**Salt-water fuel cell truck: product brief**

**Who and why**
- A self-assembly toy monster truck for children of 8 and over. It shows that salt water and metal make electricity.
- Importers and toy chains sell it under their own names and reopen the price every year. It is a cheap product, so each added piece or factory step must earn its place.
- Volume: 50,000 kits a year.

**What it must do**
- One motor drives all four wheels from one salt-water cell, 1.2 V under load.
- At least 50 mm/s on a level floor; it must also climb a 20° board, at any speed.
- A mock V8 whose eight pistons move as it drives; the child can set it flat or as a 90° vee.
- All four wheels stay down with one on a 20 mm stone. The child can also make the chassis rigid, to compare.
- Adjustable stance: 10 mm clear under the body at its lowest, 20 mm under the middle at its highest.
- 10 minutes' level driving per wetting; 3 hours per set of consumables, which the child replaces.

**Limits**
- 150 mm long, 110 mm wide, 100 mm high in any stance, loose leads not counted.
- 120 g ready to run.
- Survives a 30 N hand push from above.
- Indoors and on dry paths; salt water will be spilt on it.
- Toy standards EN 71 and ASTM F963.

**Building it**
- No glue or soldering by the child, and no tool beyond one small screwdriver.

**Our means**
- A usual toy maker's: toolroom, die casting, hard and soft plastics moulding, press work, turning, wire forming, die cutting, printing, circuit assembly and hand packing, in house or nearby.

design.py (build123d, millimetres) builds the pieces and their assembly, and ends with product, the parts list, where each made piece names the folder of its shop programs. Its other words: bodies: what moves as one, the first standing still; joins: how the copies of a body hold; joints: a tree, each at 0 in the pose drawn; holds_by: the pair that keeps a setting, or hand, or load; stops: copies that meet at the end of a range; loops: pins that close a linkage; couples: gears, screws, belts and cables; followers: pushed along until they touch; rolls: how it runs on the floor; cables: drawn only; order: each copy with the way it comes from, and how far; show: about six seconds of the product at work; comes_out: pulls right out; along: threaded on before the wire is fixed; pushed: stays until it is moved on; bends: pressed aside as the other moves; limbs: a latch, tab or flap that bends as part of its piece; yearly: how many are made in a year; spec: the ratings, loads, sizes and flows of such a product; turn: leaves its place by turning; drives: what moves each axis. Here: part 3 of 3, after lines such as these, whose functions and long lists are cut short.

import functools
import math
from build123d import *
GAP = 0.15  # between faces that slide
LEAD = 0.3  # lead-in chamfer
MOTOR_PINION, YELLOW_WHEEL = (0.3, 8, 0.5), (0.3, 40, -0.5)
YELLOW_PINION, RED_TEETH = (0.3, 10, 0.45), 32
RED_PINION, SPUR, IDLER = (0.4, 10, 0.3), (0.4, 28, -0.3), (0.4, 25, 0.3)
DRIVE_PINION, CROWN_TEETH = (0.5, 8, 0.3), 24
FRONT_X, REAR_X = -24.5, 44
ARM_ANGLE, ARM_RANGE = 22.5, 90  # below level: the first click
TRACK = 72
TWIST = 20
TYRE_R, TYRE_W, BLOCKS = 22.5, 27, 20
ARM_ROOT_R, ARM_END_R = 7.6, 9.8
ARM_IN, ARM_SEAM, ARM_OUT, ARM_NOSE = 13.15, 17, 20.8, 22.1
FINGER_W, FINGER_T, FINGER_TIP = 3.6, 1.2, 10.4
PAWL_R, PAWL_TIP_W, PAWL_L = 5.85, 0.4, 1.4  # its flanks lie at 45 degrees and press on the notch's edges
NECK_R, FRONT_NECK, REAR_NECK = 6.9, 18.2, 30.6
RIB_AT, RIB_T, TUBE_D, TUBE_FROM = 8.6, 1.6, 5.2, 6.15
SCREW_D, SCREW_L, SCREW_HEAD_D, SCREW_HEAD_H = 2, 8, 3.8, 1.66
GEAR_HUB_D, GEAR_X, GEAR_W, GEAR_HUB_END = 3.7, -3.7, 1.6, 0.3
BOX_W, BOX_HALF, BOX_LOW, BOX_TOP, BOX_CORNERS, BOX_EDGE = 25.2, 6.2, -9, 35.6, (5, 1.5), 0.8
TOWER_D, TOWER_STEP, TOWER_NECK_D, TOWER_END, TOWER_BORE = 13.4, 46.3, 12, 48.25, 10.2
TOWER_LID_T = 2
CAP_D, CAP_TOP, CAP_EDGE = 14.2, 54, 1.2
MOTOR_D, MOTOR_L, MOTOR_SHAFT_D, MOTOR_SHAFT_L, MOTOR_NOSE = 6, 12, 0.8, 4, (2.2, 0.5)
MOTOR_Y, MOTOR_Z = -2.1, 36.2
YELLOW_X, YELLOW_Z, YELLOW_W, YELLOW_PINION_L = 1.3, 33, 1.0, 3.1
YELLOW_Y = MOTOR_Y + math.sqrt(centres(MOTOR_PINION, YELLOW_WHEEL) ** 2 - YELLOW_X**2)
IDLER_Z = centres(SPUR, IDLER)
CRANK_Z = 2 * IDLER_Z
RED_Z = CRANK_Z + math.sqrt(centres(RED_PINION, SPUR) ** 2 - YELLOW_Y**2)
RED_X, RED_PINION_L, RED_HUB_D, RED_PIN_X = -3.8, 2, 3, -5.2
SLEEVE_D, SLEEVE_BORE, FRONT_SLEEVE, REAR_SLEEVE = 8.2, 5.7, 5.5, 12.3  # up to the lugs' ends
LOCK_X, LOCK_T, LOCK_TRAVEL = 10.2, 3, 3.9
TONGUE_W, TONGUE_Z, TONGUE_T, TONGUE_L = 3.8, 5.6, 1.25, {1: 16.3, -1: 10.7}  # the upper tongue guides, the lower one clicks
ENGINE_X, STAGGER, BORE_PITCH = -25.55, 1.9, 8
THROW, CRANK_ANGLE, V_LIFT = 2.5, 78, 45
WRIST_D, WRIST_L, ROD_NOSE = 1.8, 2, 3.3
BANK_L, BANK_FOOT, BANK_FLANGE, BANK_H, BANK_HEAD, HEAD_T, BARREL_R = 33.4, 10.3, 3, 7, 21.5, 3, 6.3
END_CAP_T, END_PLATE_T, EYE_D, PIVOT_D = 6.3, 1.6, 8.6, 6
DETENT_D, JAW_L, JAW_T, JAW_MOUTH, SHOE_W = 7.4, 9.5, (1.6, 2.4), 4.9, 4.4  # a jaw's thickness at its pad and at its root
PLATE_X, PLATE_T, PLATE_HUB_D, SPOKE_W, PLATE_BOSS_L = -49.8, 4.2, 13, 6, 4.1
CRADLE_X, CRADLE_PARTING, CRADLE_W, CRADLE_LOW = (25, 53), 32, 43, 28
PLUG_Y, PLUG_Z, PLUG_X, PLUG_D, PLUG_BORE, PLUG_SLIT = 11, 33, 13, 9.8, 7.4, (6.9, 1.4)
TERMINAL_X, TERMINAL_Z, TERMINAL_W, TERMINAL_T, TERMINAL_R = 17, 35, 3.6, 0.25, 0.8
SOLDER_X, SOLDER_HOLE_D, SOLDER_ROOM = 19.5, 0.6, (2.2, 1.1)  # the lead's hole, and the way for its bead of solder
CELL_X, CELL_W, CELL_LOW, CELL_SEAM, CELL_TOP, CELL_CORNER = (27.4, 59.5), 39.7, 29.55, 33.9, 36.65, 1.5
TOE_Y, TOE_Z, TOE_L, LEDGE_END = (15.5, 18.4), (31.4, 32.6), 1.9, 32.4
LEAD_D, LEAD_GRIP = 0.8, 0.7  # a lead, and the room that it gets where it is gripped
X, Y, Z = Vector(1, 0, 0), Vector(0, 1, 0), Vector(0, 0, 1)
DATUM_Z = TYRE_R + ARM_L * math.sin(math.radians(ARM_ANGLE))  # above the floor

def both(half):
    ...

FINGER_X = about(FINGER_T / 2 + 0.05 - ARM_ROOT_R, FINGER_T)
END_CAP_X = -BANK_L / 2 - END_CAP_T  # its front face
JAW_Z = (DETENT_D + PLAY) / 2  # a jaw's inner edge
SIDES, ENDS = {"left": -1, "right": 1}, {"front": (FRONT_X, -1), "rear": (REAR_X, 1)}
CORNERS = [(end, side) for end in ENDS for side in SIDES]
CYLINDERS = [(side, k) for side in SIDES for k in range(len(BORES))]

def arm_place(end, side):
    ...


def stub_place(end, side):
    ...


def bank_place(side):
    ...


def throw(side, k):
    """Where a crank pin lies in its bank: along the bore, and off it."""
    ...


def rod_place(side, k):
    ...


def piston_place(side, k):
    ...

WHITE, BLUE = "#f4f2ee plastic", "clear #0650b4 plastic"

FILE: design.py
MOTOR = "coreless motor 6 x 12, shaft 0.8, 1.5 V, 12000 rpm, with two leads"
MOTOR_RPM, MOTOR_RATED, MOTOR_STALL = 8400, 0.0001, 0.00022  # on the cell: rpm on the level at 30 mA, N m at 90 mA, N m stalled at 190 mA
TO_CRANK = YELLOW_WHEEL[1] / MOTOR_PINION[1] * RED_TEETH / YELLOW_PINION[1] * SPUR[1] / RED_PINION[1]
GEARBOX_YIELD = 0.55


def at(x, y, z):
    """A point of the truck, from the floor."""
    return [x, y, z + DATUM_Z]


def made(names, material, finish, **more):
    return {name: {"folder": name.lower().replace(" ", "_"), "material": material, "finish": finish, **more} for name in names}


def hinge(name, on, point, axis, **more):
    return {"name": name, "type": "hinge", "on": on, "moves": name, "at": list(point), "axis": list(axis), **more}


def put(copies, way, travel):
    return {"put": [copies] if isinstance(copies, str) else copies, "from": list(way), "travel": travel}


def group(name, first, *steps):
    return {"group": name, "steps": [{"put": [first] if isinstance(first, str) else first}, *steps]}


def geared(follows, drive, ratio, wheel, pinion):
    return {"follows": follows, "drive": drive, "ratio": ratio, "between": [wheel, pinion]}


corners = [(n, end, side, f"{end} {side}") for n, (end, side) in enumerate(CORNERS, 1)]
cylinders = [(n, side, k) for n, (side, k) in enumerate(CYLINDERS, 1)]
banks = list(enumerate(SIDES, 1))
jaws = [(n, side, way * SIDES[side], f"{side} {level} jaw") for n, side in banks for level, way in (("upper", 1), ("lower", -1))]
SWING = {name: sorted(ENDS[end][1] * a for a in (-ARM_ANGLE * (end == "rear"), ARM_RANGE - ARM_ANGLE)) for _, end, _, name in corners}
FLAT, RAISED = ({f"{side} bank": way * lift for side, way in SIDES.items()} for lift in (0, V_LIFT))
RUN = 360
FINGER_ROOT, JAW_ROOT = ARM_SEAM - 0.1, JAW_L - 0.8
CELL = ["Cell base-1", "Cathode-1", "Separator-1", "Anode-1", "Cell cover-1"]
MOTOR_TOP = MOTOR_Z + MOTOR_L - 0.4
SOLDER_Z = TERMINAL_Z + TERMINAL_T

product = {
    "name": "Salt-water fuel cell monster truck",
    "yearly": 50000,
    "pieces": {
        **made(["Gearbox front", "Gearbox rear", "Tower cap", "Front case left", "Front case right", "Rear case left", "Rear case right", "Waist lock", "Wheel",
                "Crank", "Rod", "Piston", "End cap", "End plate", "Front plate", "Fan disc", "Top beam", "Cradle", "Connector"], "ABS", WHITE),
        **made(["Arm inner", "Arm outer", "Bank", "Dome", "Cell base", "Cell cover"], "ABS", BLUE),
        **made(["Side rail"], "ABS", "clear"),  # MABS too
        **made(["Motor pinion", "Yellow gear"], "acetal (POM)", "yellow plastic"),
        **made(["Red gear"], "acetal (POM)", "red plastic"),
        **made(["Spur gear", "Idler gear", "Drive pinion", "Crown gear", "Arm pinion", "Wheel gear"], "acetal (POM)", WHITE),
        **made(["Tyre"], "TPE", "black rubber"),
        **made(["Gear pin", "Engine shaft", "Drive shaft", "Axle"], "cold-heading steel C10C", "nickel"),
        **made(["Terminal"], "phosphor bronze", "nickel", flexible=True),
        **made(["Separator"], "felt", "#eadfc2 felt"),
        "Anode": {"bought": "magnesium refill sheet for the salt-water cell, 26 x 20 x 0.5 with tab", "material": "magnesium alloy AZ31", "finish": "aluminium", "grams": 0.5},
        "Cathode": {"bought": "air cathode 28 x 22 x 0.6 with tab", "material": "carbon and PTFE on nickel mesh", "finish": "black", "grams": 0.6},
        "Motor can": {"bought": MOTOR, "material": "steel, nickel plated", "finish": "nickel", "grams": 1.5},
        "Motor shaft": {"bought": MOTOR, "material": "stainless steel", "finish": "steel", "grams": 0.07},
        "Screw": {"bought": f"TAPPING {SCREW_D}x{SCREW_L}"},
    },
    "bodies": {
        "front": ["Gearbox front-1"],
        "rear": ["Rear case left-1", "Rear case right-1", "Screw-1", "Cradle-1", "Connector-1", "Dome-1", "Dome-2", "Terminal-1", "Terminal-2"],
        "waist lock": ["Waist lock-1"],
        "cell": CELL,
        "motor": ["Motor shaft-1", "Motor pinion-1"],
        "yellow gear": ["Yellow gear-1"],
        "red gear": ["Red gear-1"],
        "crank": ["Engine shaft-1", "Spur gear-1", "Crank-1", "Fan disc-1"],
        "idler": ["Idler gear-1"],
        "drive shaft": ["Drive shaft-1", "Spur gear-2", "Drive pinion-1", "Drive pinion-2"],
        **{f"{end} axle": [f"Axle-{n}", f"Crown gear-{n}", f"Arm pinion-{2 * n - 1}", f"Arm pinion-{2 * n}"] for n, end in enumerate(ENDS, 1)},
        **{f"{name} arm": [f"Arm inner-{n}", f"Arm outer-{n}"] for n, _, _, name in corners},
        **{f"{name} wheel": [f"Wheel gear-{n}", f"Wheel-{n}", f"Tyre-{n}"] for n, _, _, name in corners},
        **{f"{side} bank": [f"Bank-{n}", f"End cap-{n}", f"End plate-{n}"] for n, side in banks},
        **{f"rod {n}": [f"Rod-{n}"] for n, _, _ in cylinders},
        **{f"piston {n}": [f"Piston-{n}"] for n, _, _ in cylinders},
    },
    # A tyre is not pressed on but stretched over its wheel, whose lugs stand in its windows
    # The motor's can and the two gear pins are held by the gearbox's shells as they close, with no join of their own
    "joins": [[a, b, "press"] for a, b in [
        ("Gearbox front-1", "Gearbox rear-1"), ("Tower cap-1", "Gearbox rear-1"),
        ("Motor pinion-1", "Motor shaft-1"), ("Spur gear-1", "Engine shaft-1"), ("Crank-1", "Engine shaft-1"), ("Fan disc-1", "Crank-1"),
        ("Spur gear-2", "Drive shaft-1"), ("Drive pinion-1", "Drive shaft-1"), ("Drive pinion-2", "Drive shaft-1"),
        ("Crown gear-1", "Axle-1"), ("Crown gear-2", "Axle-2"),
        ("Front case left-1", "Front case right-1"), ("Rear case left-1", "Rear case right-1"),
        *[pair for n, _, _, _ in corners for pair in [(f"Arm inner-{n}", f"Arm outer-{n}"), (f"Arm pinion-{n}", f"Axle-{(n + 1) // 2}"), (f"Wheel-{n}", f"Wheel gear-{n}"), (f"Tyre-{n}", f"Wheel-{n}")]],
        *[pair for n, _ in banks for pair in [(f"End cap-{n}", f"Bank-{n}"), (f"End plate-{n}", f"Bank-{n}"), (f"Side rail-{n}", "Gearbox front-1"), (f"Side rail-{n}", "Front plate-1"), (f"Dome-{n}", "Connector-1")]],
        ("Top beam-1", "Gearbox front-1"), ("Top beam-1", "Front plate-1"), ("Connector-1", "Cradle-1"),
    ]] + [["Cell cover-1", "Cell base-1", "snap"]] + [[f"Arm outer-{n}", f"Arm inner-{n}", "snap"] for n, _, _, _ in corners]
    + [[f"Rod-{n}", "Crank-1", "snap"] for n, _, _ in cylinders],
    "joints": [
        hinge("crank", "front", at(ENGINE_X, 0, CRANK_Z), X, after=FLAT),
        hinge("red gear", "front", at(RED_X, YELLOW_Y, RED_Z), X),
        hinge("yellow gear", "front", at(YELLOW_X, YELLOW_Y, YELLOW_Z), Z),
        hinge("motor", "front", at(0, MOTOR_Y, MOTOR_Z), Z),
        hinge("idler", "front", at(GEAR_X, 0, IDLER_Z), X),
        hinge("drive shaft", "front", at(FRONT_X + RIB_AT, 0, 0), X),
        {**hinge("waist", "front", at(BOX_HALF + REAR_SLEEVE, 0, 0), X, range=both(TWIST), holds_by="load", lifted=True), "moves": "rear"},
        {"name": "waist lock", "type": "slide", "on": "rear", "moves": "waist lock", "at": at(LOCK_X, 0, 0), "axis": list(-X), "range": [0, LOCK_TRAVEL],
         "holds_by": ["lock click", "Rear case left-1"]},
        {"name": "cell", "type": "slide", "on": "rear", "moves": "cell", "at": at(CELL_X[0], 0, CELL_SEAM), "axis": list(X), "range": [0, CRADLE_X[1] - CELL_X[0]],
         "comes_out": True, "holds_by": ["Terminal-1", "Anode-1"]},  # the other terminal presses the cathode's tab just as hard
        *[hinge(f"{end} axle", end, at(x, 0, 0), Y) for end, (x, _) in ENDS.items()],
        *[hinge(f"{name} arm", end, at(ENDS[end][0], SIDES[side] * ARM_IN, 0), Y, range=SWING[name], lifted=True,
                holds_by=[f"{name} finger", f"{end.title()} case {side}-1"]) for _, end, side, name in corners],
        *[hinge(f"{name} wheel", f"{name} arm", (stub_place(end, side) * Pos(0, 0, ARM_OUT)).position, Y) for _, end, side, name in corners],
        *[hinge(f"{side} bank", "front", at(PLATE_X, 0, CRANK_Z), X, range=sorted((0, SIDES[side] * V_LIFT)), holds_by=[f"{side} upper jaw", "Front plate-1"],
                after={"crank": 0, **{other: 0 for other in FLAT if side not in other}}) for side in SIDES],
        *[hinge(f"rod {n}", "crank", rod_place(side, k).position, X) for n, side, k in cylinders],
        *[{"name": f"piston {n}", "type": "slide", "on": f"{side} bank", "moves": f"piston {n}", "at": list(piston_place(side, k).position), "axis": list(SIDES[side] * Y)} for n, side, k in cylinders],
    ],
    "stops": [
        *[{"joint": "waist", "at": angle, "between": ["Gearbox rear-1", "Rear case left-1"]} for angle in both(TWIST)],
        {"joint": "waist lock", "at": 0, "between": ["Waist lock-1", "Rear case left-1"]},
        {"joint": "waist lock", "at": LOCK_TRAVEL, "between": ["Waist lock-1", "Gearbox rear-1"]},
        {"joint": "cell", "at": 0, "between": ["Cell base-1", "Cradle-1"]},
        *[{"joint": f"{name} arm", "at": angle, "between": [f"Arm inner-{n}", f"{end.title()} case {side}-1"]} for n, end, side, name in corners for angle in SWING[name]],
        *[{"joint": f"{side} bank", "at": angle, "between": [f"End cap-{n}", stop]} for n, side in banks for angle, stop in ((0, f"Side rail-{n}"), (SIDES[side] * V_LIFT, "Top beam-1"))],
    ],
    "loops": [{"between": [f"rod {n}", f"piston {n}"], "at": list((piston_place(side, k) * Pos(WRIST_L, 0, 0)).position), "axis": list(X)} for n, side, k in cylinders],
    "couples": [
        geared("red gear", "crank", -SPUR[1] / RED_PINION[1], "Red gear-1", "Spur gear-1"),
        geared("yellow gear", "red gear", RED_TEETH / YELLOW_PINION[1], "Yellow gear-1", "Red gear-1"),
        geared("motor", "yellow gear", -YELLOW_WHEEL[1] / MOTOR_PINION[1], "Motor pinion-1", "Yellow gear-1"),
        geared("idler", "crank", -SPUR[1] / IDLER[1], "Idler gear-1", "Spur gear-1"),
        geared("drive shaft", "idler", -IDLER[1] / SPUR[1], "Spur gear-2", "Idler gear-1"),
        geared("front axle", "drive shaft", -DRIVE_PINION[1] / CROWN_TEETH, "Crown gear-1", "Drive pinion-1"),
    ],
    "limbs": [
        *[{"name": f"{name} finger", "of": f"Arm outer-{n}", "box": [[-ARM_ROOT_R - 0.5, -FINGER_W / 2 - 0.4, FINGER_TIP - 0.4], [0.3 - PAWL_R, FINGER_W / 2 + 0.4, FINGER_ROOT]],
           "at": list((arm_place(end, side) * Pos(sum(FINGER_X) / 2, 0, FINGER_ROOT)).position), "axis": list(Plane(arm_place(end, side)).y_dir), "range": [0, 5.3]} for n, end, side, name in corners],
        *[{"name": name, "of": f"End cap-{n}", "box": list(zip((END_CAP_X - 0.4, END_CAP_X + END_PLATE_T + 0.4), (-DETENT_D, JAW_ROOT), sorted((way * (SHOE_W / 2 + 0.1), way * BANK_H)))),
           "at": list((bank_place(side) * Pos(END_CAP_X, JAW_ROOT, way * (JAW_Z + JAW_T[1] / 2))).position), "axis": list(-way * X), "range": [0, 2.8]} for n, side, way, name in jaws],
        {"name": "lock click", "of": "Waist lock-1", "box": [[LOCK_X + LOCK_T + 0.1, -TONGUE_W, -NECK_R - 1], [LOCK_X + LOCK_T + TONGUE_L[-1] + 1, TONGUE_W, 1 - TONGUE_Z]],
         "at": at(LOCK_X + LOCK_T + 0.1, 0, -TONGUE_Z - TONGUE_T / 2), "axis": list(Y), "range": [0, 2.7]},
    ],
    "followers": [
        *[{"joint": f"{name} finger", "between": [f"{name} finger", f"{end.title()} case {side}-1"], "toward": -1} for _, end, side, name in corners],
        *[{"joint": name, "between": [name, "Front plate-1"], "toward": -1} for _, _, _, name in jaws],
        {"joint": "lock click", "between": ["lock click", "Rear case left-1"], "toward": -1},
        {"joint": "rear axle", "between": ["Crown gear-2", "Drive pinion-2"], "pushed": True},
        *[{"joint": f"{name} wheel", "between": [f"Wheel gear-{n}", f"Arm pinion-{n}"], "pushed": True} for n, _, _, name in corners],
    ],

    # The motor turns its own pinion, 44.8 times as fast as the crank; its torque and speed are given at the crank
    "drives": [{"joint": "crank", "by": ["Motor can-1", "Motor shaft-1"], "rated": MOTOR_RATED * TO_CRANK * GEARBOX_YIELD, "peak": MOTOR_STALL * TO_CRANK * GEARBOX_YIELD,
                "speed": 6 * MOTOR_RPM / TO_CRANK}],
    "rolls": {"along": list(-X), "wheels": [["front left wheel", "Tyre-1"]], "driven_by": "front left wheel"},
    "bends": [["Terminal-1", "Anode-1"], ["Terminal-2", "Cathode-1"], ["Terminal-1", "Cell base-1"], ["Terminal-2", "Cell base-1"]],
    # One rail: the magnesium-air cell, 1.2 V, 30 mA on the level, 90 mA climbing, 190 mA stalled. It can't heat a lead, so it has no fuse; no board, sensor or switch.
    # Plus: cathode tab, right terminal, red lead, motor. Minus: motor, black lead, left terminal, anode tab. Pulling the cell out stops the truck.
    # The motor comes with both terminals soldered on. They are threaded through the cap and pushed into the barrels, each lead sliding along its slit; swapped, they reverse the truck.
    "cables": [
        {"d": LEAD_D, "finish": "black plastic", "through": [
            ["front", at(-LEAD, MOTOR_Y - LEAD_GRIP / 2, MOTOR_TOP), list(Z)], ["front", at(-LEAD, MOTOR_Y - LEAD_GRIP / 2, TOWER_END + TOWER_LID_T), list(Z)],
            ["front", at(0.5, -0.6, CAP_TOP), [-0.2, 0.1, 1]], ["front", at(-11, 0.5, 66), [-0.7, 0, 0.7]],
            ["front", at(-24, 0.5, 82), [-0.2, -0.2, 1]], ["front", at(-17, -2.5, 86), [0.9, -0.3, -0.4]], ["rear", at(0, -7, 67), [0.5, -0.1, -0.9]],
            ["rear", at(SOLDER_X - 1, -PLUG_Y, 41), [0.3, -0.1, -1]], ["rear", at(SOLDER_X, -PLUG_Y, SOLDER_Z), list(-Z)]]},
        {"d": LEAD_D, "finish": "red plastic", "through": [
            ["front", at(-LEAD, MOTOR_Y + LEAD_GRIP / 2, MOTOR_TOP), list(Z)], ["front", at(-LEAD, MOTOR_Y + LEAD_GRIP / 2, TOWER_END + TOWER_LID_T), list(Z)],
            ["front", at(-0.5, 0.2, CAP_TOP), [0, 0.2, 1]], ["front", at(-8, 5, 67), [-0.7, 0.4, 0.5]],
            ["front", at(-27, 14, 69), [-0.8, 0.4, -0.3]], ["front", at(-28, 17, 57), [0.5, 0.1, -0.8]], ["rear", at(-5, 17, 47), [1, -0.1, -0.2]],
            ["rear", at(SOLDER_X - 3, PLUG_Y, 41.5), [0.8, -0.1, -0.6]], ["rear", at(SOLDER_X, PLUG_Y, SOLDER_Z), list(-Z)]]},
    ],
    "order": [
        {"put": ["Gearbox rear-1"]},
        put("Gear pin-2", -X, 10),
        group("first stage", "Gear pin-1", put("Yellow gear-1", Z, 10)), put("@first stage", -X, 16),
        group("motor", ["Motor can-1", "Motor shaft-1"], put("Motor pinion-1", -Z, 6)), put("@motor", -X, 16),  # its pinion rolls into mesh
        put("Red gear-1", -X, 12),
        group("engine drive", "Engine shaft-1", put("Spur gear-1", X, 10)), put("@engine drive", -X, 16),
        put("Idler gear-1", -X, 10),
        group("drive shaft", "Drive shaft-1", put("Spur gear-2", -X, 24), put("Drive pinion-1", -X, 6), put("Drive pinion-2", X, 6)), put("@drive shaft", -X, 52),
        put("Gearbox front-1", -X, 26),
        put("Tower cap-1", Z, 8),
        group("front axle", "Axle-1", put("Crown gear-1", Y, 25), put("Front case right-1", Y, 25)), put("@front axle", Y, 45),
        put("Front case left-1", -Y, 35),
        put("End plate-2", -X, 8), put("End plate-1", -X, 8),
        put("Crank-1", -X, 8),
        put(["Bank-1", "Bank-2"], -X, 52),
        put("End cap-2", -X, 18), put("End cap-1", -X, 18),
        put(["Side rail-1", "Side rail-2", "Top beam-1"], -X, 58),
        put("Front plate-1", -X, 14),
        put("Fan disc-1", -X, 6),
        # Into the finished frame: each piston goes down its bore with its rod, until the big end clips on the crank's pin
        *[step for n, side, k in cylinders for step in (
            group(f"piston {n}", f"Rod-{n}", {"put": [f"Piston-{n}"], "turn": {"at": list(piston_place(side, k).position), "axis": list(X), "angle": 90},
                                              "path": [list((WRIST_L + GAP) * X), list(SIDES[side] * 12 * Y)]}),
            {"put": [f"@piston {n}"], "path": [list(SIDES[side] * 14 * Y), list(-SIDES[side] * throw(side, k)[1] * Z), list(SIDES[side] * 14 * Y)]})],
        put("Waist lock-1", X, 35),
        group("rear axle", "Axle-2", put("Crown gear-2", -Y, 25), put("Rear case left-1", -Y, 25)), put("@rear axle", -Y, 40),
        group("connector", "Connector-1", put(["Terminal-1", "Terminal-2"], -X, 22), put(["Dome-1", "Dome-2"], -X, 8)),
        group("cradle", "Cradle-1", put("@connector", -X, 10)), put("@cradle", Y, 45),
        put("Rear case right-1", Y, 25),
        put("Screw-1", -Y, 16),
        *[put([f"{piece}-{n}" for n, _, s, _ in corners if s == side], way * Y, 16) for piece in ("Arm inner", "Arm pinion", "Wheel gear", "Arm outer") for side, way in SIDES.items()],
        *[step for n, _, side, name in corners for step in (group(name, f"Wheel-{n}", put(f"Tyre-{n}", -SIDES[side] * Y, 30)), put(f"@{name}", SIDES[side] * Y, 8))],
        group("cell", CELL[0], *[put(layer, Z, 8) for layer in CELL[1:-1]],
              {"put": ["Cell cover-1"], "turn": {"at": at(LEDGE_END, 0, TOE_Z[1]), "axis": list(Y), "angle": -10}, "path": [list(TOE_L * X), list(8 * Z)]}),
        put("@cell", X, 30),
    ],
    "show": [
        {"move": {"crank": -RUN, **FLAT}, "seconds": 1.6, "steady": True},
        {"move": {"crank": -RUN, **RAISED}, "seconds": 0.7},
        {"move": {"crank": -RUN, **RAISED, **{f"{name} arm": ENDS[end][1] * (ARM_RANGE - ARM_ANGLE) for _, end, _, name in corners}}, "seconds": 0.9},
        {"move": {"crank": -RUN, **RAISED, "waist": 12}, "seconds": 0.5},
        {"move": {"crank": -RUN, **RAISED, "waist": 0}, "seconds": 0.5},
        {"move": {"crank": -RUN, **RAISED, "waist lock": LOCK_TRAVEL}, "seconds": 0.3},
        {"move": {"crank": -2 * RUN, **RAISED}, "seconds": 1.6, "steady": True},
        {"move": {"crank": -2 * RUN, **RAISED, "cell": 12}, "seconds": 0.5},
    ],
    "spec": {"grams": 95, "volts": 1.2, "size": [None, TRACK + TYRE_W, None]},
}
